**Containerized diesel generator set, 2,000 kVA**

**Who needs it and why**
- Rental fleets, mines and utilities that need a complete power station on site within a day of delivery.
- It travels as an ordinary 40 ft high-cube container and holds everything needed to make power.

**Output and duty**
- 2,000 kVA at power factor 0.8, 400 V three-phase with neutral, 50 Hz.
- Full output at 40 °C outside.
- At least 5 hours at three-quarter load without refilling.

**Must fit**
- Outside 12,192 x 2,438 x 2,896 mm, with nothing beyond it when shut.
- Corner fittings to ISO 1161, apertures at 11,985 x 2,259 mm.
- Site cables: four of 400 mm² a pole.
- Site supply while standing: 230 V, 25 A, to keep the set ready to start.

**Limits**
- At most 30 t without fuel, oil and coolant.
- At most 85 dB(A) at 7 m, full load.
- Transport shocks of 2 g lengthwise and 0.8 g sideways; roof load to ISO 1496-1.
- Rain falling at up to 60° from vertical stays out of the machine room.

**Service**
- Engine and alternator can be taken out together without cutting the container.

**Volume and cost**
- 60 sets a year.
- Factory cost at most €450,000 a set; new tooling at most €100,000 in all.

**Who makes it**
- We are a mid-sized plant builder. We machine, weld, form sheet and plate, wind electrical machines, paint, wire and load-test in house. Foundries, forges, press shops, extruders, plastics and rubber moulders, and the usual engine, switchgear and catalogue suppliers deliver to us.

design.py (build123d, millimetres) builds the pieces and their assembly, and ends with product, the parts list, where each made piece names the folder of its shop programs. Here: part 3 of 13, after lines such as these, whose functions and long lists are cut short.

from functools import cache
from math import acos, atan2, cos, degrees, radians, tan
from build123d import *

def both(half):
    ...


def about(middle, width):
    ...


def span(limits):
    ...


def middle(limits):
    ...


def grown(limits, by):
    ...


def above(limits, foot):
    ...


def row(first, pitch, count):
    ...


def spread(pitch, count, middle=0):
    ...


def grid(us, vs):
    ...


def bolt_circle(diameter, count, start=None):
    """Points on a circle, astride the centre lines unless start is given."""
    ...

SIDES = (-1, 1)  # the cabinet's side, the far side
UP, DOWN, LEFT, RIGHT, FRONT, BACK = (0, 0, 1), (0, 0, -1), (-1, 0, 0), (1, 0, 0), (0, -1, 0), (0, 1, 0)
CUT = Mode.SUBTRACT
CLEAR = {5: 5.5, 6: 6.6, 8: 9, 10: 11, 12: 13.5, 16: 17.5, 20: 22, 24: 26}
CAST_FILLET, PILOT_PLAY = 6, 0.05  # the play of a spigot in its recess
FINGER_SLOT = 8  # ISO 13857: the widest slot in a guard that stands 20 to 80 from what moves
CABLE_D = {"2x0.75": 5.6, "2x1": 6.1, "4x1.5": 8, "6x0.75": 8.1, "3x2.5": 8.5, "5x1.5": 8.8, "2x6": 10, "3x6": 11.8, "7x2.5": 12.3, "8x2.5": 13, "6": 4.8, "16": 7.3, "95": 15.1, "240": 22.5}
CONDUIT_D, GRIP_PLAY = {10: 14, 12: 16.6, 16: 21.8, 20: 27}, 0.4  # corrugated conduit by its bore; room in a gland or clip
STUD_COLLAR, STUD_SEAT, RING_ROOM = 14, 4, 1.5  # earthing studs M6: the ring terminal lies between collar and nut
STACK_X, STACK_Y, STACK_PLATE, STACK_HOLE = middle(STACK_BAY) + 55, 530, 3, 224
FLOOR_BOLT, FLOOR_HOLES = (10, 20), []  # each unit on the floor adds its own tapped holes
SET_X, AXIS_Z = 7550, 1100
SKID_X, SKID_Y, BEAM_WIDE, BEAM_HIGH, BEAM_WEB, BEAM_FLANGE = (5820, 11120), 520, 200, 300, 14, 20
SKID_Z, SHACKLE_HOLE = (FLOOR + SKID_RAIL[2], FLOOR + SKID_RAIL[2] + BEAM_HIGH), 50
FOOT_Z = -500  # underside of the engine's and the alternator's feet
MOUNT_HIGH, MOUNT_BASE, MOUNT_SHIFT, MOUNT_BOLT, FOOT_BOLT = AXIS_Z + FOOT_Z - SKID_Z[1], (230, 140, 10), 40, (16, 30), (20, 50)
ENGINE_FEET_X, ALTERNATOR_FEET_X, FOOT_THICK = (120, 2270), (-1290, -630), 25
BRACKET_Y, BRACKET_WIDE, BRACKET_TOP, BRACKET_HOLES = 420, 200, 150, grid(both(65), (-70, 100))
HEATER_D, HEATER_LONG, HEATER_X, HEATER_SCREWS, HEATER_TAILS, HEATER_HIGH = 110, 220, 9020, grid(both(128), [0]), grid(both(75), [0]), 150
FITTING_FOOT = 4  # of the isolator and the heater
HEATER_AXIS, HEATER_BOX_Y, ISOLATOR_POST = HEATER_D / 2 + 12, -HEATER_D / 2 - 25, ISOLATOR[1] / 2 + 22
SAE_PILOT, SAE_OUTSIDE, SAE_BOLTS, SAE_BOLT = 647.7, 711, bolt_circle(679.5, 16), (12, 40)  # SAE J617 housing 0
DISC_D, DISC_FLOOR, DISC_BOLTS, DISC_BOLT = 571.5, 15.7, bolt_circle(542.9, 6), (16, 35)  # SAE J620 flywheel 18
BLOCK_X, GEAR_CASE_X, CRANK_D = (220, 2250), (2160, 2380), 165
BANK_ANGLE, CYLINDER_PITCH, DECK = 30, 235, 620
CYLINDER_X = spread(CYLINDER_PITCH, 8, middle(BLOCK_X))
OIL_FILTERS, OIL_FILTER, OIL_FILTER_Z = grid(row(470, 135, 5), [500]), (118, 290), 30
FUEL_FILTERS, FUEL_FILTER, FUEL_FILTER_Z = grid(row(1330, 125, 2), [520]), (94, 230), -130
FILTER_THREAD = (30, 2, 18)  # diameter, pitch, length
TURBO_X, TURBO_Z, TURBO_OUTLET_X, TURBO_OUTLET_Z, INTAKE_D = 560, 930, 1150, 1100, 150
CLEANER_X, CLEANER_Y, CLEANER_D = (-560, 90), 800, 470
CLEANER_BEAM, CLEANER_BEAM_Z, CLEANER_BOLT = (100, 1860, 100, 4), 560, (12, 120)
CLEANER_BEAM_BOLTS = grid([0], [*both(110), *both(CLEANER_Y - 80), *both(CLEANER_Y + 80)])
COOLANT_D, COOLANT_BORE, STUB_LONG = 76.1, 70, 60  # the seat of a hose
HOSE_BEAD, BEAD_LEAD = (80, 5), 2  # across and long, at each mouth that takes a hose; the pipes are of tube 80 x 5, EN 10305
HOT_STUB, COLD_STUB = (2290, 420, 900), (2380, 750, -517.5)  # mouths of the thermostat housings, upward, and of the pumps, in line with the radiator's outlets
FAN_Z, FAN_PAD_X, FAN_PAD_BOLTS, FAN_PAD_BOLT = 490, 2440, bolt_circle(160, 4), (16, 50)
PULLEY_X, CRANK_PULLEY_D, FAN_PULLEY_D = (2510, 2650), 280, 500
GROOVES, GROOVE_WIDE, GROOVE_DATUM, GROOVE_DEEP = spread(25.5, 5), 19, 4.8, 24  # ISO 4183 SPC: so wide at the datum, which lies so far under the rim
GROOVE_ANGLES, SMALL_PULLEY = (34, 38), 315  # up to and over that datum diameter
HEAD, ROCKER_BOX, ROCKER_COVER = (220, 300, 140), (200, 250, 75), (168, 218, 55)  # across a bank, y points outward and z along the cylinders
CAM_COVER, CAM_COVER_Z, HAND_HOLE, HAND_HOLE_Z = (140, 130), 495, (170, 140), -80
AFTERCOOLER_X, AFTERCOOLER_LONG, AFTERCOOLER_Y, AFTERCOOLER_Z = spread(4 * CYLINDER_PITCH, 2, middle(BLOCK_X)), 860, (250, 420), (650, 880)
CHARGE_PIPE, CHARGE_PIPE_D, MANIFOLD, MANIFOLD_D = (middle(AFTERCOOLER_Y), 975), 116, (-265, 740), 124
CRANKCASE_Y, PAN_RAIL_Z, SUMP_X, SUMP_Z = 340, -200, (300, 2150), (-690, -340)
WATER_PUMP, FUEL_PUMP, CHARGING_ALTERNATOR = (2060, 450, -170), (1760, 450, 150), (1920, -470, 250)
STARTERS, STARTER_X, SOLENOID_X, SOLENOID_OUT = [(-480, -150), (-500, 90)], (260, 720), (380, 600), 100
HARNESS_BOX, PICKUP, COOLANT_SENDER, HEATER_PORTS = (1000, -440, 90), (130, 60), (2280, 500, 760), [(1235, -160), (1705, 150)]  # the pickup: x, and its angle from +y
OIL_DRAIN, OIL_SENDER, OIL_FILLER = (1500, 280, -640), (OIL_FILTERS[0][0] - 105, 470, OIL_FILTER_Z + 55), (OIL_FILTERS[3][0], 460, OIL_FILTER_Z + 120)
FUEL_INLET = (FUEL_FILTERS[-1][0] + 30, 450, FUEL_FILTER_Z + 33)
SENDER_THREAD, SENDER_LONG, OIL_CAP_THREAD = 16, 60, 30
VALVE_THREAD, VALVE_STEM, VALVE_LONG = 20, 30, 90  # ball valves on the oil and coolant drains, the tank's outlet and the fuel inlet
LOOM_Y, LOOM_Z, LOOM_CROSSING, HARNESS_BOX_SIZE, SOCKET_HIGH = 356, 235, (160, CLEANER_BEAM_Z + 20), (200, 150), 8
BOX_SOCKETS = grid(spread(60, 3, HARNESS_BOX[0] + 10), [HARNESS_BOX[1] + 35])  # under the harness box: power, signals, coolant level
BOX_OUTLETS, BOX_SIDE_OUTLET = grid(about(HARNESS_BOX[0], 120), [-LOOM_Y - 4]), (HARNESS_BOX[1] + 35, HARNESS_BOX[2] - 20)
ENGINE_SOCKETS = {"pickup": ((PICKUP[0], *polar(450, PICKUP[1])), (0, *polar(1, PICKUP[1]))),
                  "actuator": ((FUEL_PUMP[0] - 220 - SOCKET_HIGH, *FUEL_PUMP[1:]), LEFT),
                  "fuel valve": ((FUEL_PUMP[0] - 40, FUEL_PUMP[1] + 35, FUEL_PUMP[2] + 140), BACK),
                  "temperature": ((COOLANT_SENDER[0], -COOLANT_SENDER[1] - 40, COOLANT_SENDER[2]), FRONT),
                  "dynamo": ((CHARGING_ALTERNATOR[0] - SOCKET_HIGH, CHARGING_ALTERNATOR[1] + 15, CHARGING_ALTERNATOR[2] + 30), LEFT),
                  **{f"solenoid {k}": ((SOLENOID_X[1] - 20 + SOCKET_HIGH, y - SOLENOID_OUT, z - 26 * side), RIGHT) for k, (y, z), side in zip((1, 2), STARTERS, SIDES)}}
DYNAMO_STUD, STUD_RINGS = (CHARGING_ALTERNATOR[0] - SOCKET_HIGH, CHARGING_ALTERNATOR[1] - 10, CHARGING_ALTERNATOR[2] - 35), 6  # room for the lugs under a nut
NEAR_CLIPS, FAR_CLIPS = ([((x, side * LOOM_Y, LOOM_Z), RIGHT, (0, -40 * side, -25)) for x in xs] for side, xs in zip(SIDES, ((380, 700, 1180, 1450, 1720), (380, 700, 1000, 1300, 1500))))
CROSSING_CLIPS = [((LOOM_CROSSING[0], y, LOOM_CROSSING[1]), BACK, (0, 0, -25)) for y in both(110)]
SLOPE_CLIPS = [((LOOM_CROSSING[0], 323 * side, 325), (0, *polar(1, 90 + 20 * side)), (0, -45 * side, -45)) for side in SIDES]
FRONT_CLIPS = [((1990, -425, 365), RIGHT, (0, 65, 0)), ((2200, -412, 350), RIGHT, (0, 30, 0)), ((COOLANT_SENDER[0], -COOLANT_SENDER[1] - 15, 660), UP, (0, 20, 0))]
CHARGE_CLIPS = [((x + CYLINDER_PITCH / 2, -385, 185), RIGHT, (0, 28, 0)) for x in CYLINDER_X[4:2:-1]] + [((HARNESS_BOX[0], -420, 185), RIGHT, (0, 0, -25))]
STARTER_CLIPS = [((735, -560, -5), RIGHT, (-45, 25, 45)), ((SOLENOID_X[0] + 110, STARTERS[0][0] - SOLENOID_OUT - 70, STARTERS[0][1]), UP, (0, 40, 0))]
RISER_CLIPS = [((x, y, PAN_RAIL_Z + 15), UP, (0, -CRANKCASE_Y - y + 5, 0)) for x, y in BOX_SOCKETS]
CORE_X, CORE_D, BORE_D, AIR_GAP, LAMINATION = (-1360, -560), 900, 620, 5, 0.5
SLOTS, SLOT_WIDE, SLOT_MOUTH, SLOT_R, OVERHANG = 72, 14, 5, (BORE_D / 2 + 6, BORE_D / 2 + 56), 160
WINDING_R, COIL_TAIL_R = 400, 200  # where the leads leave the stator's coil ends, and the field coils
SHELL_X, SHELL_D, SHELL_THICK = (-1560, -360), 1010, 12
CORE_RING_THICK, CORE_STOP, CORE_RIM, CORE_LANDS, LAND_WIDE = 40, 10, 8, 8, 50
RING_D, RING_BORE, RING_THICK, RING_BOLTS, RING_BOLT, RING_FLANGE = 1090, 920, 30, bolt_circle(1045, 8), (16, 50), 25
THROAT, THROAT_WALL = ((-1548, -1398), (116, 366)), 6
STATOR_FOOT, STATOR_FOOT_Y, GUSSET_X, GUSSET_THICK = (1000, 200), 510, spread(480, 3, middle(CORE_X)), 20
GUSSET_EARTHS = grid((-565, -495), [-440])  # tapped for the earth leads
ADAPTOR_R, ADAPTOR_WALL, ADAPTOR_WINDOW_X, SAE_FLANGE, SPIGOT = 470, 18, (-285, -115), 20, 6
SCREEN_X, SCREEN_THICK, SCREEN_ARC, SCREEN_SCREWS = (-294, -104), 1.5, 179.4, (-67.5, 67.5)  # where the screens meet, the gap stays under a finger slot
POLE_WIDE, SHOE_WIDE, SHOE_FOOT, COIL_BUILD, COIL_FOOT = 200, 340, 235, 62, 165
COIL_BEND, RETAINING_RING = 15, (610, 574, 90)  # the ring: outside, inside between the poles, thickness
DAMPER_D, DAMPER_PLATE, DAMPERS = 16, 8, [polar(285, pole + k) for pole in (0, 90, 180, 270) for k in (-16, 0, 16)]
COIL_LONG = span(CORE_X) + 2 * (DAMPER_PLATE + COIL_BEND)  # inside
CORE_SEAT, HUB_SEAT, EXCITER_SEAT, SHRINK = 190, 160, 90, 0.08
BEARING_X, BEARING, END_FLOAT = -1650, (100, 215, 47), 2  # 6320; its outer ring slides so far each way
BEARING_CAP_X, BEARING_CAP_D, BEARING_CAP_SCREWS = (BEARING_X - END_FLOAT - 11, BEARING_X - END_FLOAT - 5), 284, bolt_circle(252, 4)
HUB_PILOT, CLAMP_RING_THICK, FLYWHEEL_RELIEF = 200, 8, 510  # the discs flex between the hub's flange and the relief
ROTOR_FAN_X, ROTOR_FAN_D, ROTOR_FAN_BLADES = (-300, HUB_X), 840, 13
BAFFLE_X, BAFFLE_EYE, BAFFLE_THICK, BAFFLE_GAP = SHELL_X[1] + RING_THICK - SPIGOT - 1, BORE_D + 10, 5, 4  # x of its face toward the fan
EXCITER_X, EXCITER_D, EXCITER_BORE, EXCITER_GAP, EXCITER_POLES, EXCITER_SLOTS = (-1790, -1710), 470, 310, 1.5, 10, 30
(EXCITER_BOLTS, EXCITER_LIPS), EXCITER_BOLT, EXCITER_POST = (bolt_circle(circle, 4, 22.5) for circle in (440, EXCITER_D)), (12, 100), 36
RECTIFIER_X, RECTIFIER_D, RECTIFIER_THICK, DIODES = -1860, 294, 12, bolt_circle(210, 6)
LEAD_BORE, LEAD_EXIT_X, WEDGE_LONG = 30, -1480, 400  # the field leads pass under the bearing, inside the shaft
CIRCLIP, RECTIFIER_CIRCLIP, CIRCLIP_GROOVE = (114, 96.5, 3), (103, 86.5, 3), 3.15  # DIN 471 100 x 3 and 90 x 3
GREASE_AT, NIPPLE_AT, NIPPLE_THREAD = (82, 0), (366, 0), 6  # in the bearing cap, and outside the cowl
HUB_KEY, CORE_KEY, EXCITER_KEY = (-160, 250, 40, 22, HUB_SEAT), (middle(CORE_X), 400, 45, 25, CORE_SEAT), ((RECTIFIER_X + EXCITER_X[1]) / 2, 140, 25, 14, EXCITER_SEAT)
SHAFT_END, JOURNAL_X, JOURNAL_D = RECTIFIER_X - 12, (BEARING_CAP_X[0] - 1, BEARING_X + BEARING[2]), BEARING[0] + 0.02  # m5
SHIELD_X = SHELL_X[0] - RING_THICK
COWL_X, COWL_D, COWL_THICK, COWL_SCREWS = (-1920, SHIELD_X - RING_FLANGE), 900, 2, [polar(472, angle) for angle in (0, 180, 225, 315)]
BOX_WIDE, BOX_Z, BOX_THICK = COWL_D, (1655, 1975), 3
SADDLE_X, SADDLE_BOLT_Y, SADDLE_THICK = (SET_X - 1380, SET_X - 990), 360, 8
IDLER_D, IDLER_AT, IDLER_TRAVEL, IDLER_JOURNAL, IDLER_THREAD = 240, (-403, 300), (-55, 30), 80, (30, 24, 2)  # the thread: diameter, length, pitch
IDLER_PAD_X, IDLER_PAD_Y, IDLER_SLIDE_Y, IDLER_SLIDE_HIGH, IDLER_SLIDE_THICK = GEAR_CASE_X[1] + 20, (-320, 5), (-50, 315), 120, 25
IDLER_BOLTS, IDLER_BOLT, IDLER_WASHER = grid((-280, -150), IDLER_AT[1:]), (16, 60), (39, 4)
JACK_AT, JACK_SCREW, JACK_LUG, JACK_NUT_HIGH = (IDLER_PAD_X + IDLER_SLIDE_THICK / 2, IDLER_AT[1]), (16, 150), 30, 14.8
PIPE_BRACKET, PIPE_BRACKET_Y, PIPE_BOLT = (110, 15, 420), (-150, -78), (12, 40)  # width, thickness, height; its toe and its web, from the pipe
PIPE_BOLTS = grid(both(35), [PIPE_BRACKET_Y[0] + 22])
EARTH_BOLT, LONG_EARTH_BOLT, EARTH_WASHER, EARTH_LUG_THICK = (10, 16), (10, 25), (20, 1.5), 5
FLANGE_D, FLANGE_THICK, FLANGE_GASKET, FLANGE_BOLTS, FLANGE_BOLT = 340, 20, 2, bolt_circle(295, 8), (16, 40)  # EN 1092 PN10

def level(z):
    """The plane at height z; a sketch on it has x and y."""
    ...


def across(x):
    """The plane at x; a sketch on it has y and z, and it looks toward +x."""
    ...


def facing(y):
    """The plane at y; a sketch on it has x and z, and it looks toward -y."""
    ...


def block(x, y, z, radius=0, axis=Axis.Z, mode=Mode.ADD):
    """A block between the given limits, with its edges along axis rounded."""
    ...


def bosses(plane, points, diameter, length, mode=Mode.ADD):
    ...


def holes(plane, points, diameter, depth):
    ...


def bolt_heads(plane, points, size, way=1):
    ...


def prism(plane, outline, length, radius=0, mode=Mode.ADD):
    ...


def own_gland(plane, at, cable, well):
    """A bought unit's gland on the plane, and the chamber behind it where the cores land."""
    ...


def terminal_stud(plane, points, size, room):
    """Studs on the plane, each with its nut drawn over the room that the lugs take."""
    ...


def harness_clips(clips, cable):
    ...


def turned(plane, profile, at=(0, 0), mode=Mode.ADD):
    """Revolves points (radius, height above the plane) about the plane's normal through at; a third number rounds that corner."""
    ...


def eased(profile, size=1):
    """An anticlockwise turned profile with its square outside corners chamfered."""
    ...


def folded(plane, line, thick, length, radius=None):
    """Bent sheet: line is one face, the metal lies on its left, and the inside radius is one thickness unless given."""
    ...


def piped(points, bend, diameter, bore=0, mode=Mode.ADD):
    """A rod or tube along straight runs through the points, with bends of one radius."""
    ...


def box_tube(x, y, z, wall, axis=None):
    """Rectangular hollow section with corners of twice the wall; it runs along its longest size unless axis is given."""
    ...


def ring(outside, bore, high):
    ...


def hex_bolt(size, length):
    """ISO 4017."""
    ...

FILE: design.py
# ---------------------------------------------------------------- Engine: bought complete, so only its outside is drawn


def engine_taps():
    """Plane, places, size and depth of each group of tapped holes."""
    pads = [(x + u, v) for x in ENGINE_FEET_X for u, v in BRACKET_HOLES]
    return [(across(0), SAE_BOLTS, SAE_BOLT[0], 28), (facing(BRACKET_Y), pads, FOOT_BOLT[0], 35), (facing(-BRACKET_Y), pads, FOOT_BOLT[0], -35),
            (across(FAN_PAD_X), [(y, z + FAN_Z) for y, z in FAN_PAD_BOLTS], FAN_PAD_BOLT[0], -35),
            (across(IDLER_PAD_X), IDLER_BOLTS, IDLER_BOLT[0], -40), (facing(IDLER_PAD_Y[1]), [JACK_AT], JACK_SCREW[0], JACK_LUG),
            (level(CLEANER_BEAM_Z), [(CLEANER_BEAM[0] / 2, y) for _, y in CLEANER_BEAM_BOLTS[:2]], CLEANER_BOLT[0], -30),
            (level(HOT_STUB[2] - STUB_LONG), [(HOT_STUB[0] + x, side * (HOT_STUB[1] + y)) for x, y in PIPE_BOLTS for side in SIDES], PIPE_BOLT[0], -30),
            (level(TURBO_OUTLET_Z), [(TURBO_OUTLET_X + x, side * STACK_Y + y) for x, y in FLANGE_BOLTS for side in SIDES], FLANGE_BOLT[0], -22)]


def engine_ports():
    """The same for its fine threads: oil drain, fuel inlet, oil pressure sender and oil filler."""
    return [(facing(OIL_DRAIN[1]), [OIL_DRAIN[::2]], VALVE_THREAD, 20), (across(FUEL_INLET[0]), [FUEL_INLET[1:]], VALVE_THREAD, -20),
            (across(OIL_SENDER[0]), [OIL_SENDER[1:]], SENDER_THREAD, 20), (level(OIL_FILLER[2]), [OIL_FILLER[:2]], OIL_CAP_THREAD, -22)]


def in_bank(y, z):
    """The set's y and z of a point across the far bank."""
    return tuple(Vector(y, z).rotate(Axis.Z, -BANK_ANGLE))[:2]


def bolted_cover(size, z, y):
    """A cover on x = 0 that looks toward +y; y gives its back and its face."""
    wide, high = size
    with BuildPart() as part:
        block(both(wide / 2), y, about(z, high), 14, Axis.Y)
        bolt_heads(facing(y[1]), grid(both(wide / 2 - 16), about(z, high - 32)), 10, -1)
    return part.part


def engine_cylinder():
    """A head with its rocker box and cover, its inlet and exhaust ports, fuel block and cam follower cover."""
    side, top = HEAD[1] / 2, DECK + HEAD[2]
    lid = top + ROCKER_BOX[2]
    with BuildPart() as part:
        block(both(ROCKER_COVER[0] / 2), both(ROCKER_COVER[1] / 2), (lid, lid + ROCKER_COVER[2]), 42)
        chamfer(part.edges().group_by(Axis.Z)[-1], 18)
        block(both(ROCKER_BOX[0] / 2), both(ROCKER_BOX[1] / 2), (top, lid), 16)
        bosses(level(lid), grid(both(ROCKER_BOX[0] / 2 - 17), both(ROCKER_BOX[1] / 2 - 17)), 18, 10)
        block(both(HEAD[0] / 2), both(side), (DECK, top), 20)
        block(both(62), (side, AFTERCOOLER_Y[0]), (DECK + 55, top - 8))
        block(both(26), (side, side + 42), (DECK - 22, DECK + 42))
        bosses(facing(-side), [(0, MANIFOLD[1] - 22)], 68, -side - MANIFOLD[0])
        block(both(56), (-side - 16, -side), (DECK + 52, top - 2))
        add(bolted_cover(CAM_COVER, CAM_COVER_Z, (side, side + 22)))
    return part.part


def aftercooler():
    """One of four, each over the inlet ports of four heads."""
    (inner, outer), half = AFTERCOOLER_Y, AFTERCOOLER_LONG / 2
    seam = inner + 60
    with BuildPart() as part:
        block(both(half), AFTERCOOLER_Y, AFTERCOOLER_Z, 34, Axis.Y)
        chamfer(part.edges().group_by(Axis.Y)[-1], 18)
        block(both(half + 24), about(seam, 28), grown(AFTERCOOLER_Z, 24), 40, Axis.Y)
        bolt_heads(facing(seam + 14), grid(spread(150, 6), grown(AFTERCOOLER_Z, 12)), 10, -1)
        with Locations(*[(x, outer, middle(AFTERCOOLER_Z)) for x in spread(150, 5)]):
            Box(12, 16, span(AFTERCOOLER_Z) - 60)
        bosses(level(AFTERCOOLER_Z[1]), [(0, CHARGE_PIPE[0])], CHARGE_PIPE_D - 16, CHARGE_PIPE[1] - AFTERCOOLER_Z[1])
    return part.part


def engine_bank():
    """One bank, upright: eight cylinders between the exhaust manifold and two aftercoolers, with the fuel rails and the charge air pipe."""
    first, run, side = CYLINDER_X[0], CYLINDER_X[-1] - CYLINDER_X[0], HEAD[1] / 2
    with BuildPart() as pipes:
        bosses(across(first - 50), grid([side + 24], (DECK - 6, DECK + 24)), 18, run + 100)
        bosses(across(first - 60), [MANIFOLD], MANIFOLD_D, run + 120)
        for x in spread(2 * CYLINDER_PITCH, 3, middle(BLOCK_X)):  # expansion joints
            bosses(across(x - 30), [MANIFOLD], MANIFOLD_D + 20, 60)
        turned(across(AFTERCOOLER_X[0]), [(0, -100), *volute(CHARGE_PIPE_D / 2, -100, span(AFTERCOOLER_X) + 100), (0, span(AFTERCOOLER_X) + 100)], CHARGE_PIPE)
        bosses(across(middle(BLOCK_X) - 60), [CHARGE_PIPE], CHARGE_PIPE_D + 14, 120)
    cylinder, cooler = engine_cylinder(), aftercooler()
    with BuildPart() as part:
        block(grown(BLOCK_X, -30), both(side + 2), (200, DECK))
        with Locations(*grid(CYLINDER_X, [0])):
            add(cylinder)
        with Locations(*grid(AFTERCOOLER_X, [0])):
            add(cooler)
        add(pipes.part)
    return part.part


def volute(radius, start, end):
    """Points round the rim of a cast casing."""
    return [(radius - 36, start), (radius - 12, start + 12), (radius, start + 36), (radius, end - 36), (radius - 12, end - 12), (radius - 36, end)]


def turbocharger():
    """The far one, with its feed from the exhaust manifold, its delivery to the charge air pipe, and the outlet flange."""
    compressor, turbine, drop = TURBO_X + 140, TURBO_X + 375, TURBO_Z - TURBO_OUTLET_Z
    with BuildPart() as part:
        turned(across(TURBO_X), [(62, 60), (62, 0), (INTAKE_D / 2, 0), (INTAKE_D / 2, 85), *volute(172, 85, 195), (108, 195), (108, 215), (62, 215), (62, 295), (108, 295), (108, 315),
                                 (136, 315), (160, 325), (160, 425), (136, 435), (100, 435), (100, 445), (124, 445), (124, 465), (115, 465), (115, 720), (85, 750), (0, 750), (0, 60)], (STACK_Y, TURBO_Z))
        piped([(compressor, STACK_Y + 118, TURBO_Z), (compressor, STACK_Y + 118, TURBO_Z - 160), (compressor, *in_bank(*CHARGE_PIPE))], 90, 88)
        piped([(turbine, *in_bank(*MANIFOLD)), (turbine, in_bank(*MANIFOLD)[0], TURBO_Z + 20), (turbine, STACK_Y, TURBO_Z + 20)], 100, 96)
        turned(level(TURBO_OUTLET_Z), [(0, drop), (108, drop), (108, -22), (FLANGE_D / 2, -22), (FLANGE_D / 2, 0), (100, 0), (100, -40), (0, -40)], (TURBO_OUTLET_X, STACK_Y))
    return part.part


def water_pump():
    x, y, z = WATER_PUMP
    with BuildPart() as part:
        turned(across(x), [(0, -110), (58, -110), (64, -62), *volute(128, -62, 62), (72, 62), (72, 96), (0, 96)], (y, z))
        bolt_heads(across(x - 110), placed_holes(bolt_circle(84, 4), [(y, z)]), 10, -1)
        piped([WATER_PUMP, (x, *COLD_STUB[1:]), COLD_STUB], 130, COOLANT_D)
        bosses(across(COLD_STUB[0] - HOSE_BEAD[1]), [COLD_STUB[1:]], *HOSE_BEAD)
        holes(across(COLD_STUB[0]), [COLD_STUB[1:]], COOLANT_D - 10, -STUB_LONG)
    return part.part


def engine_side():
    """What the engine has on both sides, drawn for +y."""
    hand_hole = bolted_cover(HAND_HOLE, HAND_HOLE_Z, (CRANKCASE_Y - 10, CRANKCASE_Y + 14))
    with BuildPart() as part:
        with Locations(*grid(CYLINDER_X[:-1], [0])):
            add(hand_hole)
        with Locations(*[(x + CYLINDER_PITCH / 2, CRANKCASE_Y, 0) for x in CYLINDER_X[:-2]]):
            Box(20, 44, -2 * PAN_RAIL_Z)  # ribs at the main bearings
        bolt_heads(level(SUMP_Z[1] - 14), grid(spread(CYLINDER_PITCH, 8, middle(SUMP_X)), [CRANKCASE_Y - 24]), 12, -1)
        block((2190, 2370), (150, COOLANT_SENDER[1]), (640, HOT_STUB[2] - STUB_LONG), 30, Axis.Y)  # thermostat housing
        bosses(facing(COOLANT_SENDER[1]), [COOLANT_SENDER[::2]], 24, -40)
        bosses(level(HOT_STUB[2]), [HOT_STUB[:2]], COOLANT_D, -STUB_LONG)
        bosses(level(HOT_STUB[2] - HOSE_BEAD[1]), [HOT_STUB[:2]], *HOSE_BEAD)
        holes(level(HOT_STUB[2]), [HOT_STUB[:2]], COOLANT_D - 10, -STUB_LONG)
        for x in ENGINE_FEET_X:
            block(about(x, BRACKET_WIDE - 10), (300, BRACKET_Y), (-120, BRACKET_TOP))
        piped([(TURBO_X + 255, STACK_Y, TURBO_Z), (TURBO_X + 255, STACK_Y + 20, 470), (TURBO_X + 255, 410, 180), (TURBO_X + 255, CRANKCASE_Y - 10, 180)], 50, 26)  # the turbocharger's oil drain
        piped([(AFTERCOOLER_X[0], 590, 440), (280, 590, 440), (280, 470, 300), (280, 200, 300)], 45, 38)  # the aftercoolers' water
        add([turbocharger(), water_pump(), Rot(-BANK_ANGLE, 0, 0) * engine_bank()])
    return part.part


def engine_filter_side():
    """The far side's own fittings: both filter heads, the oil filler, and the fuel pump with its actuator, shut-off valve and pipe."""
    (pump_x, *pump), (cover_x, *cover) = FUEL_PUMP, OIL_SENDER
    head_x, fuel_x, fuel_y = grown((OIL_FILTERS[0][0], OIL_FILTERS[-1][0]), 70), (FUEL_FILTERS[0][0], FUEL_FILTERS[-1][0]), FUEL_FILTERS[0][1]
    with BuildPart() as part:
        block(head_x, (CRANKCASE_Y - 30, 535), (OIL_FILTER_Z + 8, OIL_FILTER_Z + 105), 28, Axis.X)
        for spot in OIL_FILTERS:
            turned(level(OIL_FILTER_Z), [(0, 0), (OIL_FILTER[0] / 2 + 2, 0), (OIL_FILTER[0] / 2 + 2, 16), (30, 44), (0, 44)], spot)
        block((cover_x + 12, head_x[0]), about(cover[0], 104), about(cover[1], 78), 18, Axis.X)
        bosses(across(cover_x), [OIL_SENDER[1:]], 44, 12)
        bolt_heads(across(cover_x + 12), grid(about(cover[0], 76), about(cover[1], 50)), 8, -1)
        bosses(level(OIL_FILLER[2]), [OIL_FILLER[:2]], 44, -20)
        block(grown(fuel_x, 30), (CRANKCASE_Y - 10, fuel_y + 30), about(FUEL_INLET[2], 38), 12, Axis.X)
        bosses(level(FUEL_FILTER_Z), FUEL_FILTERS, FUEL_FILTER[0] - 4, 26)
        bosses(level(OIL_FILTER_Z), OIL_FILTERS, FILTER_THREAD[0], -FILTER_THREAD[2])
        bosses(level(FUEL_FILTER_Z), FUEL_FILTERS, FILTER_THREAD[0], -FILTER_THREAD[2])
        block(about(pump_x, 220), about(pump[0], 150), about(pump[1], 190), 26, Axis.X)
        turned(across(pump_x), [(0, -220), (44, -220, 10), (44, -170), (56, -170), (56, 130), (84, 130), (84, 150), (52, 160), (52, 330), (0, 330)], pump)
        block((pump_x + 300, GEAR_CASE_X[0] + 5), (CRANKCASE_Y - 10, pump[0] + 70), about(pump[1], 150), 30, Axis.X)
        bosses(level(pump[1]), [(pump_x - 40, pump[0])], 58, 165)
        piped([(pump_x - 40, pump[0], pump[1] + 130), (middle(BLOCK_X), pump[0], pump[1] + 130), (middle(BLOCK_X), *in_bank(HEAD[1] / 2 + 24, DECK - 6))], 50, 14)
    return part.part


def engine_starter_side():
    """The near side's own fittings: two starter motors with their solenoids, the charging alternator, the harness box and the heater's ports."""
    (box_x, box_y, box_z), (dynamo_x, *dynamo), long = HARNESS_BOX, CHARGING_ALTERNATOR, span(STARTER_X)
    solenoids = [(y - SOLENOID_OUT, z) for y, z in STARTERS]
    with BuildPart() as part:
        for y, z in STARTERS:
            turned(across(STARTER_X[0]), [(0, 0), (82, 0), (82, 110), (70, 120), (70, long - 70), (75, long - 70), (75, long - 20, 14), (9, long - 20), (9, long), (0, long)], (y, z))
            block((STARTER_X[0] - 30, STARTER_X[0] + 40), (y - 40, 20 - CRANKCASE_Y), about(z, 180), 30, Axis.X)
        bosses(across(SOLENOID_X[0]), solenoids, 74, span(SOLENOID_X) - 20)
        bosses(across(SOLENOID_X[1]), solenoids, 18, -20)
        turned(across(dynamo_x), [(0, 0), (70, 0, 16), (70, 40), (86, 40), (86, 170), (60, 190), (60, 240), (0, 240)], dynamo)
        block((dynamo_x + 60, dynamo_x + 150), (dynamo[0], 60 - CRANKCASE_Y), about(dynamo[1], 50))
        block(about(box_x, HARNESS_BOX_SIZE[0]), (box_y, 10 - CRANKCASE_Y), about(box_z, HARNESS_BOX_SIZE[1]), 10, Axis.Y)
        bosses(facing(10 - CRANKCASE_Y), HEATER_PORTS, 36, 50)
    return part.part


def engine_electrics():
    """The sockets, studs and clips of its harness"""
    (box_x, _, box_z), (long, high) = HARNESS_BOX, HARNESS_BOX_SIZE
    with BuildPart() as part:
        for mouth, way in ENGINE_SOCKETS.values():
            bosses(Plane(mouth, z_dir=way), [(0, 0)], 20, -SOCKET_HIGH - 4)
        for socket, diameter in zip(BOX_SOCKETS, (26, 26, 16)):
            bosses(level(box_z - high / 2), [socket], diameter, -SOCKET_HIGH)
        bosses(level(box_z + high / 2), BOX_OUTLETS, 26, SOCKET_HIGH)
        bosses(across(box_x - long / 2), [BOX_SIDE_OUTLET], 26, -SOCKET_HIGH)
        terminal_stud(across(STARTER_X[1]), STARTERS, 12, STUD_RINGS)
        terminal_stud(across(SOLENOID_X[1]), [(y - SOLENOID_OUT, z) for y, z in STARTERS], 12, STUD_RINGS)
        bosses(across(DYNAMO_STUD[0]), [DYNAMO_STUD[1:]], 16, SOCKET_HIGH)
        terminal_stud(Plane(DYNAMO_STUD, z_dir=LEFT), [(0, 0)], 8, RING_ROOM)
        harness_clips(NEAR_CLIPS + SLOPE_CLIPS + CROSSING_CLIPS + FAR_CLIPS + FRONT_CLIPS + STARTER_CLIPS[:1], CONDUIT_D[12])
        harness_clips(CHARGE_CLIPS, CONDUIT_D[10])
        harness_clips(STARTER_CLIPS[1:], CABLE_D["95"])
        for clip, cable in zip(RISER_CLIPS, ("7x2.5", "6x0.75", "2x0.75")):
            harness_clips([clip], CABLE_D[cable])
    return part.part


def make_engine():
    side, journal, wall = engine_side(), CRANK_D / 2 + 0.05, CRANKCASE_Y
    gear_case = [(280, -250), (390, -100), (390, 380), (220, 660)]
    with BuildPart() as bores:
        turned(across(0), [(0, 0), (SAE_PILOT / 2, 0), (SAE_PILOT / 2, 50), (360, 50), (360, 170), (journal, 170), (journal, GEAR_CASE_X[1]), (0, GEAR_CASE_X[1])])
        for taps in engine_taps() + engine_ports():
            bosses(*taps)
    with BuildPart() as part:
        block(grown(SUMP_X, -40), both(OIL_DRAIN[1] - 14), SUMP_Z, 70)
        chamfer(part.edges().group_by(Axis.Z)[0], 16)
        bosses(facing(OIL_DRAIN[1]), [OIL_DRAIN[::2]], 44, 20)
        block(SUMP_X, both(wall - 5), about(SUMP_Z[1], 28), 40)
        block(grown(SUMP_X, -25), both(wall - 40), (SUMP_Z[1], PAN_RAIL_Z), 40)
        prism(across(BLOCK_X[0]), [(-wall, PAN_RAIL_Z), (wall, PAN_RAIL_Z), (wall, 200), (200, 480), (-200, 480), (-wall, 200)], span(BLOCK_X))
        turned(across(0), [(0, 0), (SAE_OUTSIDE / 2 + 10, 0), (SAE_OUTSIDE / 2 + 10, 25), (400, 45), (400, 190), (330, 240), (0, 240)])  # flywheel housing
        bosses(level(0).rotated((PICKUP[1] - 90, 0, 0)), [(PICKUP[0], 0)], 22, 450)
        block((0, 240), both(160), (320, CLEANER_BEAM_Z))
        prism(across(GEAR_CASE_X[0]), gear_case + [(-y, z) for y, z in gear_case[::-1]], span(GEAR_CASE_X), 60)
        block((GEAR_CASE_X[1], FAN_PAD_X), both(115), about(FAN_Z, 230), 25, Axis.X)
        block((GEAR_CASE_X[1], IDLER_PAD_X), IDLER_PAD_Y, about(IDLER_AT[1], IDLER_SLIDE_HIGH - 10))
        block((IDLER_PAD_X, IDLER_PAD_X + JACK_LUG), (IDLER_PAD_Y[1] - JACK_LUG, IDLER_PAD_Y[1]), about(IDLER_AT[1], 50))
        for x, z in ((190, CLEANER_BEAM_Z), (middle(GEAR_CASE_X), gear_case[-1][1])):  # lifting eyes
            prism(across(x), [(-100, z - 40), (100, z - 40), (50, z + 170), (-50, z + 170)], 25, 24)
            holes(across(x), [(0, z + 110)], SHACKLE_HOLE, 25)
        add([engine_filter_side(), engine_starter_side(), engine_electrics(), side, side.mirror(Plane.XZ)])
        add(bores.part, mode=CUT)
    return part.part


def make_oil_cap():
    with BuildPart() as part:
        prism(level(0), bolt_circle(58, 6), 18, 8)
        bosses(level(0), [(0, 0)], OIL_CAP_THREAD, -15)
        block(both(24), both(5), (10, 40), 9, Axis.Y)
    return part.part


def screw_in_sender(body_d, probe=0):
    """It screws in along -z."""
    with BuildPart() as part:
        prism(level(0), bolt_circle(body_d + 8, 6), 14)
        turned(level(0), [(0, -12), (SENDER_THREAD / 2, -12), (SENDER_THREAD / 2, 14), (body_d / 2, 14), (body_d / 2, SENDER_LONG - 18), (9, SENDER_LONG - 16), (9, SENDER_LONG), (0, SENDER_LONG)])
        if probe:
            bosses(level(0), [(0, 0)], 6, -probe)
    return part.part


def make_oil_sender():
    return screw_in_sender(32)


def make_jacket_heater():
    """It keeps the standing engine warm, so that it takes load at once"""
    centre = HEATER_AXIS
    with BuildPart() as part:
        block(both(HEATER_SCREWS[1][0] + 14), both(30), (0, FITTING_FOOT), 8)
        block(both(HEATER_LONG / 2 - 30), both(24), (0, centre))
        turned(across(-HEATER_LONG / 2), [(0, 0), (HEATER_D / 2, 0, 12), (HEATER_D / 2, HEATER_LONG, 12), (0, HEATER_LONG)], (0, centre))
        bosses(level(centre), HEATER_TAILS, 19, HEATER_HIGH - centre)
        block(both(40), (HEATER_BOX_Y, 0), about(centre, 70), 8, Axis.Y)  # thermostat and terminals
        holes(level(0), HEATER_SCREWS, CLEAR[8], FITTING_FOOT)
        own_gland(facing(HEATER_BOX_Y), (0, centre), CABLE_D["3x2.5"], 24)
    return part.part


def groove_half(diameter, deep):
    """Half the width of a pulley's groove, so far under its rim."""
    return GROOVE_WIDE / 2 - (deep - GROOVE_DATUM) * tan(radians(GROOVE_ANGLES[diameter - 2 * GROOVE_DATUM > SMALL_PULLEY] / 2))


def grooved_rim(diameter, x):
    """Points (radius, x) along a pulley's rim, between the limits x."""
    top, floor = groove_half(diameter, 0), groove_half(diameter, GROOVE_DEEP)
    groove = [(0, -top), (GROOVE_DEEP, -floor), (GROOVE_DEEP, floor), (0, top)]
    return [(diameter / 2, x[0]), *[(diameter / 2 - deep, middle(x) + at + along) for at in GROOVES for deep, along in groove], (diameter / 2, x[1])]


def make_crankshaft():
    """With flywheel, starter ring, damper and fan drive pulley."""
    nose, shaft = GEAR_CASE_X[1] + 0.1, CRANK_D / 2
    with BuildPart() as part:
        turned(across(0), [(0, 50), (FLYWHEEL_RELIEF / 2, 50), (FLYWHEEL_RELIEF / 2, DISC_FLOOR), (DISC_D / 2, DISC_FLOOR), (DISC_D / 2, 8), (318, 8), (318, 110), (352, 110), (352, 150), (120, 150), (120, 169.9),
                           (shaft, 169.9), (shaft, nose), (110, nose), (110, 2400), (230, 2400), (230, 2480), (110, 2480), (110, PULLEY_X[0]),
                           *grooved_rim(CRANK_PULLEY_D, PULLEY_X), (0, PULLEY_X[1])])
        holes(across(DISC_FLOOR), DISC_BOLTS, DISC_BOLT[0], 40)
    return part.part


def spin_on_filter(diameter, length, drain=0):
    with BuildPart() as part:
        turned(level(0), [(0, 0), (diameter / 2, 0), (diameter / 2, 10 - length), (diameter / 2 - 10, -length), (0, -length)])
        holes(level(0), [(0, 0)], FILTER_THREAD[0], -FILTER_THREAD[2] - 6)
        if drain:
            bosses(level(-length), [(0, 0)], 26, -drain)
    return part.part


def make_oil_filter():
    return spin_on_filter(*OIL_FILTER)


def make_fuel_filter():
    return spin_on_filter(*FUEL_FILTER, drain=22)


def make_drain_valve():
    """It screws in along -z and ends in a hose tail; its stem points to +x."""
    with BuildPart() as part:
        prism(level(0), bolt_circle(34, 6), 12)
        turned(level(0), [(0, -12), (VALVE_THREAD / 2, -12), (VALVE_THREAD / 2, 12), (18, 12), (18, 48), (10, 54), (10, VALVE_LONG), (0, VALVE_LONG)])
        turned(across(0), [(0, 0), (9, 0), (9, 24), (5, 24), (5, 32.2), (8, 32.2), (8, 36), (0, 36)], (0, VALVE_STEM))
        holes(level(-12), [(0, 0)], 14, VALVE_LONG + 12)
    return part.part


def make_valve_handle():
    with BuildPart() as part:
        block((24.1, 32.1), both(7), about(VALVE_STEM, 52), 5, Axis.X)
        bosses(across(24.1), [(0, VALVE_STEM)], 22, 8)
        holes(across(24.1), [(0, VALVE_STEM)], 10.1, 8)
    return part.part


def make_cleaner_beam():
    with BuildPart() as part:
        add(box_tube(*CLEANER_BEAM))
        holes(level(0), CLEANER_BEAM_BOLTS, CLEAR[CLEANER_BOLT[0]], CLEANER_BEAM[2])
    return part.part


def cleaner_taps():
    return (level(CLEANER_BEAM_Z + CLEANER_BEAM[2] - TURBO_Z), grid([CLEANER_BEAM[0] / 2], both(80)), CLEANER_BOLT[0], 26)


def make_air_cleaner():
    (back, front), radius = CLEANER_X, CLEANER_D / 2
    with BuildPart() as part:
        turned(across(0), [(0, back - 30), (35, back - 30), (45, back), (radius - 50, back + 12), (radius - 35, back), (radius + 6, back), (radius + 6, back + 45), (radius, back + 45),
                           (radius, front), (INTAKE_D / 2, front + 20), (INTAKE_D / 2, front + 80), (70, front + 80), (70, front), (0, front)])
        block((-250, front), both(110), (cleaner_taps()[0].origin.Z, 40 - radius))
        holes(*cleaner_taps())
    return part.part


def make_intake_hose():
    """From the air cleaner's mouth to the turbocharger's."""
    run, shift = TURBO_X + 50 - CLEANER_X[1] - 30, STACK_Y - CLEANER_Y
    with BuildPart() as part:
        piped([(0, 0, 0), (110, 0, 0), (run - 110, shift, 0), (run, shift, 0)], 120, INTAKE_D + 14, INTAKE_D)
    return part.part


def make_cleaner_bolt():
    return hex_bolt(*CLEANER_BOLT)


# ---------------------------------------------------------------- Alternator: its axis is x


def round_x(outside, bore, length, edge=0):
    profile = [(bore / 2, 0), (outside / 2, 0), (outside / 2, length), (bore / 2, length)]
    with BuildPart() as part:
        turned(across(0), eased(profile, edge) if edge else profile)
    return part.part


def make_stator_shell():
    with BuildPart() as part:
        add(round_x(SHELL_D, SHELL_D - 2 * SHELL_THICK, span(SHELL_X)))
        block(above(THROAT[0], SHELL_X[0]), THROAT[1], (0, SHELL_D), 2 * THROAT_WALL, mode=CUT)
    return part.part


def throat_foot():
    """The points (y, z) at which the throat's slanted end meets the inside of the shell."""
    return [(y, round(((SHELL_D / 2 - SHELL_THICK) ** 2 - y * y) ** 0.5)) for y in THROAT[1]]


def make_lead_throat():
    """It stands in the shell's window and carries the leads up to the terminal box."""
    (wide, long), top = map(span, THROAT), BOX_Z[0] - AXIS_Z
    with BuildPart() as part:
        add(box_tube(wide, long, top, THROAT_WALL))
        prism(across(-wide / 2), [*lowered(throat_foot(), 0, middle(THROAT[1])), (long / 2, 0), (-long / 2, 0)], wide, mode=CUT)
    return part.part


def make_frame_ring():
    with BuildPart() as part:
        add(round_x(RING_D, RING_BORE, RING_THICK))
        holes(across(0), RING_BOLTS, RING_BOLT[0], RING_THICK)
    return part.part


def core_ring(stop):
    """Bored in the welded frame to grip the core on eight lands; 0.088 m2 of cooling air passes between them."""
    outside = SHELL_D - 2 * SHELL_THICK
    with BuildPart() as part:
        add(round_x(outside, CORE_D - SHRINK, CORE_RING_THICK))
        if stop:
            with Locations((CORE_RING_THICK - stop, 0, 0)):
                add(round_x(CORE_D + stop, CORE_D - 2 * stop, stop))
        extrude(core_airways(), CORE_RING_THICK, mode=CUT)
    return part.part

def core_airways():
    with BuildSketch(across(0)) as sketch:
        Circle(SHELL_D / 2 - SHELL_THICK - CORE_RIM)
        with PolarLocations(CORE_D / 2, CORE_LANDS, 180 / CORE_LANDS):
            Rectangle(SHELL_D - CORE_D, LAND_WIDE, mode=CUT)
        fillet([corner for corner in sketch.vertices() if Vector(corner).length > CORE_D / 2], CAST_FILLET)
    return sketch.sketch


def make_core_ring():
    return core_ring(0)


def make_core_stop_ring():
    """The ring at the drive end: the core is pressed home against its shoulder."""
    return core_ring(CORE_STOP)


def make_fan_baffle():
    """It faces the fan's shroud, and parts its suction from its discharge; the poles pass through its eye."""
    return round_x(RING_BORE, BAFFLE_EYE, BAFFLE_THICK)


def make_stator_foot():
    with BuildPart() as part:
        block(both(STATOR_FOOT[0] / 2), both(STATOR_FOOT[1] / 2), (0, FOOT_THICK), 10)
        holes(level(0), grid(above(ALTERNATOR_FEET_X, middle(CORE_X)), [STATOR_FOOT_Y - SKID_Y]), CLEAR[FOOT_BOLT[0]], FOOT_THICK)
    return part.part


def make_foot_gusset():
    (outer, inner), foot = about(-STATOR_FOOT_Y, STATOR_FOOT[1] - 20), FOOT_Z + FOOT_THICK
    with BuildPart() as part:
        prism(across(-GUSSET_THICK / 2), [(outer, foot), (inner, foot), (-250, -400), (-480, -60), (-520, -60), (outer, -260)], GUSSET_THICK)
        holes(across(-GUSSET_THICK / 2), [(0, 0)], SHELL_D, GUSSET_THICK)
        holes(across(-GUSSET_THICK / 2), [(-520, -300)], 50, GUSSET_THICK)  # for a sling
        holes(across(-GUSSET_THICK / 2), GUSSET_EARTHS, EARTH_BOLT[0], GUSSET_THICK)
    return part.part


def make_box_saddle():
    top = BOX_Z[0] - AXIS_Z
    with BuildPart() as part:
        folded(facing(400), [(0, 300), (0, top), (-70, top)], SADDLE_THICK, 800, 10)
        holes(across(-10), [(0, 0)], SHELL_D, 10)
        block((-10, 0), both(400), (0, 340), mode=CUT)
        holes(level(top), grid([-45], both(SADDLE_BOLT_Y)), FLOOR_BOLT[0], -8)
    return part.part


def slots(count, radii, wide):
    """A sketch of radial slots."""
    with BuildSketch(across(0)) as sketch:
        with PolarLocations(middle(radii), count):
            Rectangle(span(radii), wide)
    return sketch.sketch


def half_closed_slots(count, radii, wide, face, mouth):
    """The wires are fed in by a narrow mouth at the radius face; the tips of the teeth keep them in."""
    with BuildSketch(across(0)) as sketch:
        with PolarLocations(middle(radii), count):
            Rectangle(span(radii), wide)
        with PolarLocations(face, count):
            Rectangle(span(radii), mouth)
    return sketch.sketch


def make_stator_core():
    with BuildPart() as part:
        add(round_x(CORE_D, BORE_D, span(CORE_X)))
        extrude(half_closed_slots(SLOTS, SLOT_R, SLOT_WIDE, BORE_D / 2, SLOT_MOUTH), span(CORE_X), mode=CUT)
    return part.part


def winding(count, radii, wide, length, heads_r, straight, overhang):
    """The room that a slot winding fills: the coil sides, and a ring of coil ends past each face of the core."""
    with BuildPart() as part:
        extrude(Pos(-straight, 0, 0) * slots(count, radii, wide), length + 2 * straight)
        for x in ((-overhang, -straight), (length + straight, length + overhang)):
            turned(across(0), [(heads_r[0], x[0]), (heads_r[1], x[0]), (heads_r[1], x[1]), (heads_r[0], x[1])])
    return part.part


def make_stator_winding():
    """Star connected, two conductors a slot in four paths, two-thirds pitch. An auxiliary winding in the same slots feeds the regulator, also into a short circuit."""
    return winding(SLOTS, SLOT_R, SLOT_WIDE, span(CORE_X), (BORE_D / 2 + 5, WINDING_R), 30, OVERHANG)


def make_adaptor():
    """Its spigot and flange are SAE 0; the cooling air leaves by its windows."""
    back, inner = SHELL_X[1] + RING_THICK, ADAPTOR_R - ADAPTOR_WALL
    with BuildPart() as part:
        turned(across(0), [(inner, back - SPIGOT), (RING_BORE / 2 - 1, back - SPIGOT), (RING_BORE / 2 - 0.05, back - SPIGOT + 1), (RING_BORE / 2 - 0.05, back), (RING_D / 2, back),
                           (RING_D / 2, back + RING_FLANGE), (ADAPTOR_R, back + RING_FLANGE, CAST_FILLET),
                           (ADAPTOR_R, -75, ADAPTOR_WALL + CAST_FILLET), (320, -75, CAST_FILLET), (320, -SAE_FLANGE, CAST_FILLET), (SAE_OUTSIDE / 2, -SAE_FLANGE), (SAE_OUTSIDE / 2, 0),
                           (SAE_PILOT / 2 - 0.05, 0), (SAE_PILOT / 2 - 0.05, SPIGOT - 1), (SAE_PILOT / 2 - 1, SPIGOT), (302, SPIGOT), (302, -93, ADAPTOR_WALL + CAST_FILLET), (inner, -93, CAST_FILLET)])
        with BuildSketch(across(ADAPTOR_WINDOW_X[0])):
            with PolarLocations(ADAPTOR_R - 20, 8):
                Rectangle(70, 270)
        extrude(amount=span(ADAPTOR_WINDOW_X), mode=CUT)
        holes(across(back), RING_BOLTS, CLEAR[RING_BOLT[0]], RING_FLANGE)
        holes(across(0), SAE_BOLTS, CLEAR[SAE_BOLT[0]], -SAE_FLANGE)
        for angle in (*above(SCREEN_SCREWS, 90), *above(SCREEN_SCREWS, -90)):
            holes(screen_plane(angle), [(middle(SCREEN_X), 0)], 8, -ADAPTOR_WALL - 4)
    return part.part


def screen_plane(angle):
    """Touches the outside of the screen, at an angle about x from the top."""
    return Plane.XY.rotated((angle, 0, 0)).offset(ADAPTOR_R + SCREEN_THICK)


def make_outlet_screen():
    with BuildPart() as part:
        with Locations((SCREEN_X[0], 0, 0)):
            add(round_x(2 * (ADAPTOR_R + SCREEN_THICK), 2 * ADAPTOR_R, span(SCREEN_X)))
        prism(across(0), [(0, 0), polar(900, 90 + SCREEN_ARC / 2), (-900, -900), (900, -900), polar(900, 90 - SCREEN_ARC / 2)], SCREEN_X[0], mode=CUT)
        with BuildSketch(across(ADAPTOR_WINDOW_X[0] + 5)):
            for start, count in ((3, 9), (30.6, 19), (75.6, 19), (120.6, 19), (164.2, 9)):
                with PolarLocations(ADAPTOR_R, count, start, 1.6 * count):
                    Rectangle(20, FINGER_SLOT)
        extrude(amount=span(ADAPTOR_WINDOW_X) - 10, mode=CUT)
        for angle in SCREEN_SCREWS:
            holes(screen_plane(angle), [(middle(SCREEN_X), 0)], CLEAR[8], -5)
    return part.part


def make_end_shield():
    """x = 0 is its face on the frame. The engine's thrust bearing locates the shaft, so the ball bearing floats between shoulder and cap. Lips on the posts centre the exciter."""
    hub, posts, shoulder = BEARING_CAP_X[1] - SHIELD_X, EXCITER_X[1] - SHIELD_X, BEARING_X + BEARING[2] + END_FLOAT - SHIELD_X
    with BuildPart() as part:
        turned(across(0), [(BEARING[1] / 2 + 2, hub), (145, hub), (150, -RING_FLANGE, CAST_FILLET), (RING_D / 2, -RING_FLANGE), (RING_D / 2, 0), (RING_BORE / 2 - 0.05, 0),
                           (RING_BORE / 2 - 0.05, SPIGOT - 1), (RING_BORE / 2 - 1, SPIGOT), (440, SPIGOT), (434, 0), (150, 0, CAST_FILLET), (145, 12, CAST_FILLET),
                           (61, 12), (61, shoulder + 8), (95, shoulder + 8), (95, shoulder), (BEARING[1] / 2, shoulder), (BEARING[1] / 2, hub + 3)])
        holes(across(hub), BEARING_CAP_SCREWS, 8, 18)
        holes(across(0), bolt_circle(660, 8, 0), 190, -RING_FLANGE)
        bosses(across(-RING_FLANGE), EXCITER_BOLTS, EXCITER_POST, posts + RING_FLANGE)
        bosses(across(-RING_FLANGE), EXCITER_LIPS, EXCITER_POST, posts + RING_FLANGE - SPIGOT)
        holes(across(posts), [(0, 0)], EXCITER_D + PILOT_PLAY, -SPIGOT)
        for angle in row(22.5, 45, 8):  # ribs between the air holes
            prism(level(0).rotated((angle, 0, 0)).offset(-8), [(hub + 8, 140), (-5, 140), (-5, 420), (-RING_FLANGE - 6, 420)], 16)
        holes(across(posts), EXCITER_BOLTS, EXCITER_BOLT[0], 28)
        holes(across(0), RING_BOLTS, CLEAR[RING_BOLT[0]], -RING_FLANGE)
        holes(across(0), COWL_SCREWS, 8, -RING_FLANGE)
    return part.part


def make_bearing_cap():
    thick, spigot = span(BEARING_CAP_X), BEARING_X - END_FLOAT - BEARING_CAP_X[0]
    eye, seat = BEARING[0] / 2 + 0.5, BEARING[1] / 2 - 0.1
    with BuildPart() as part:
        turned(across(0), eased([(eye, 0), (BEARING_CAP_D / 2, 0), (BEARING_CAP_D / 2, thick), (seat, thick), (seat, spigot), (95, spigot), (95, thick - 1), (eye, thick - 1)], 0.5))
        holes(across(0), [GREASE_AT], NIPPLE_THREAD, thick)
        holes(across(0), BEARING_CAP_SCREWS, CLEAR[8], thick)
    return part.part


def make_grease_nipple():
    """DIN 71412 A, on a pipe that leads round the exciter and out through the cowl. Its swivel elbow screws in along -z."""
    aside, out = NIPPLE_AT[0] - GREASE_AT[0], BEARING_CAP_X[0] - COWL_X[0] + 8
    with BuildPart() as part:
        prism(level(0), bolt_circle(14, 6), 12)
        bosses(level(0), [(0, 0)], NIPPLE_THREAD, -5)
        piped([(0, 0, 7), (aside, 0, 7), (aside, 0, out - 10)], 20, 6)
        turned(level(out), [(0, -20), (4.25, -20), (4.25, 0), (3, 3), (2.2, 6), (3.25, 8), (2.2, 10), (0, 10)], (aside, 0))
    return part.part


def circlip(outside, bore, thick):
    with BuildPart() as part:
        add(ring(outside, bore, thick))
        block(both(4), (0, outside), (0, thick), mode=CUT)
    return part.part


def make_bearing_circlip():
    return circlip(*CIRCLIP)


def make_rectifier_circlip():
    return circlip(*RECTIFIER_CIRCLIP)


def key_floor(key):
    *_, high, seat = key
    return seat / 2 - 0.6 * high


def key_shape(key, mode=Mode.ADD):
    x, long, wide, high, _ = key
    with BuildSketch(level(key_floor(key))) as sketch:
        with Locations((x, 0)):
            SlotOverall(long, wide)
    extrude(sketch.sketch, high, mode=mode)


def keyway_top(key):
    return key_floor(key) + key[3] + 0.4


def keyway(key, x):
    """Through a hub, between the limits x."""
    block(x, both(key[2] / 2), (0, keyway_top(key)), mode=CUT)


def shaft_key(key):
    with BuildPart() as part:
        key_shape((0, *key[1:]))
    return part.part


def make_hub_key():
    return shaft_key(HUB_KEY)


def make_core_key():
    return shaft_key(CORE_KEY)


def make_exciter_key():
    return shaft_key(EXCITER_KEY)


def make_rotor_shaft():
    steps = [(SHAFT_END, EXCITER_SEAT + SHRINK / 2), (EXCITER_X[1], BEARING[0] - 5), (JOURNAL_X[0], JOURNAL_D), (JOURNAL_X[1], 120), (-1500, CORE_SEAT - 10),
             (CORE_X[0], CORE_SEAT + SHRINK), (CORE_X[1], 215), (CORE_X[1] + 40, 185), (ROTOR_FAN_X[0], HUB_SEAT + SHRINK), (0, 0)]
    outline = [(d / 2, x) for (start, d), (end, _) in zip(steps, steps[1:]) for x in (start, end)]
    with BuildPart() as part:
        turned(across(0), eased([(0, SHAFT_END), *outline, (0, 0)]))
        for x, clip in ((BEARING_X, CIRCLIP), (RECTIFIER_X, RECTIFIER_CIRCLIP)):
            with Locations((x - CIRCLIP_GROOVE, 0, 0)):
                add(round_x(*clip[:2], CIRCLIP_GROOVE), mode=CUT)
        for key in (HUB_KEY, CORE_KEY, EXCITER_KEY):
            key_shape(key, CUT)
        holes(across(SHAFT_END), [(0, 0)], LEAD_BORE, LEAD_EXIT_X + LEAD_BORE - SHAFT_END)
        holes(level(0), [(LEAD_EXIT_X, 0)], LEAD_BORE - 2, -CORE_SEAT)
    return part.part


def rotor_lamination(length, bore):
    with BuildPart() as part:
        with BuildSketch(across(0)):
            with PolarLocations(SHOE_FOOT / 2, 4):
                Rectangle(SHOE_FOOT, POLE_WIDE)
            with PolarLocations(SHOE_FOOT + 50, 4):
                Rectangle(100, SHOE_WIDE)
            Circle(BORE_D / 2 - AIR_GAP, mode=Mode.INTERSECT)
            Circle(bore / 2, mode=CUT)
            with Locations(*DAMPERS):
                Circle(DAMPER_D / 2 + 0.05, mode=CUT)
        extrude(amount=length)
    return part.part


def make_rotor_core():
    with BuildPart() as part:
        add(rotor_lamination(span(CORE_X), CORE_SEAT))
        keyway(CORE_KEY, (0, span(CORE_X)))
    return part.part


def make_damper_plate():
    return rotor_lamination(DAMPER_PLATE, 224)


def make_damper_bar():
    with BuildPart() as part:
        bosses(across(0), [(0, 0)], DAMPER_D, span(CORE_X) + 2 * DAMPER_PLATE)
    return part.part


def make_field_coil():
    with BuildPart() as part:
        with BuildSketch():
            RectangleRounded(COIL_LONG + 2 * COIL_BUILD, POLE_WIDE + 2 * COIL_BUILD, COIL_BEND + COIL_BUILD)
            RectangleRounded(COIL_LONG, POLE_WIDE, COIL_BEND, mode=CUT)
        extrude(amount=SHOE_FOOT - COIL_FOOT)
    return part.part


def make_retaining_ring():
    """It carries the pole shoes on over the four end turns, and holds these at speed."""
    outside, inside, thick = RETAINING_RING
    with BuildPart() as part:
        bosses(across(0), [(0, 0)], outside, thick)
        with BuildSketch(across(0)) as opening:
            Circle(inside / 2)
            Rectangle(2 * SHOE_FOOT, 2 * SHOE_FOOT, mode=Mode.INTERSECT)
            fillet(opening.vertices(), 12)
        extrude(amount=thick, mode=CUT)
    return part.part


def wedge_outline():
    side, tip = POLE_WIDE / 2 + COIL_BUILD, SHOE_WIDE / 2
    return [(side, COIL_FOOT), (COIL_FOOT, side), (SHOE_FOOT, side), (SHOE_FOOT, tip), (tip, SHOE_FOOT), (side, SHOE_FOOT)]


def make_coil_wedge():
    """Driven in under the tips of two pole shoes, it keeps the coils' sides from bulging at speed."""
    with BuildPart() as part:
        prism(across(-WEDGE_LONG / 2), wedge_outline(), WEDGE_LONG)
    return part.part
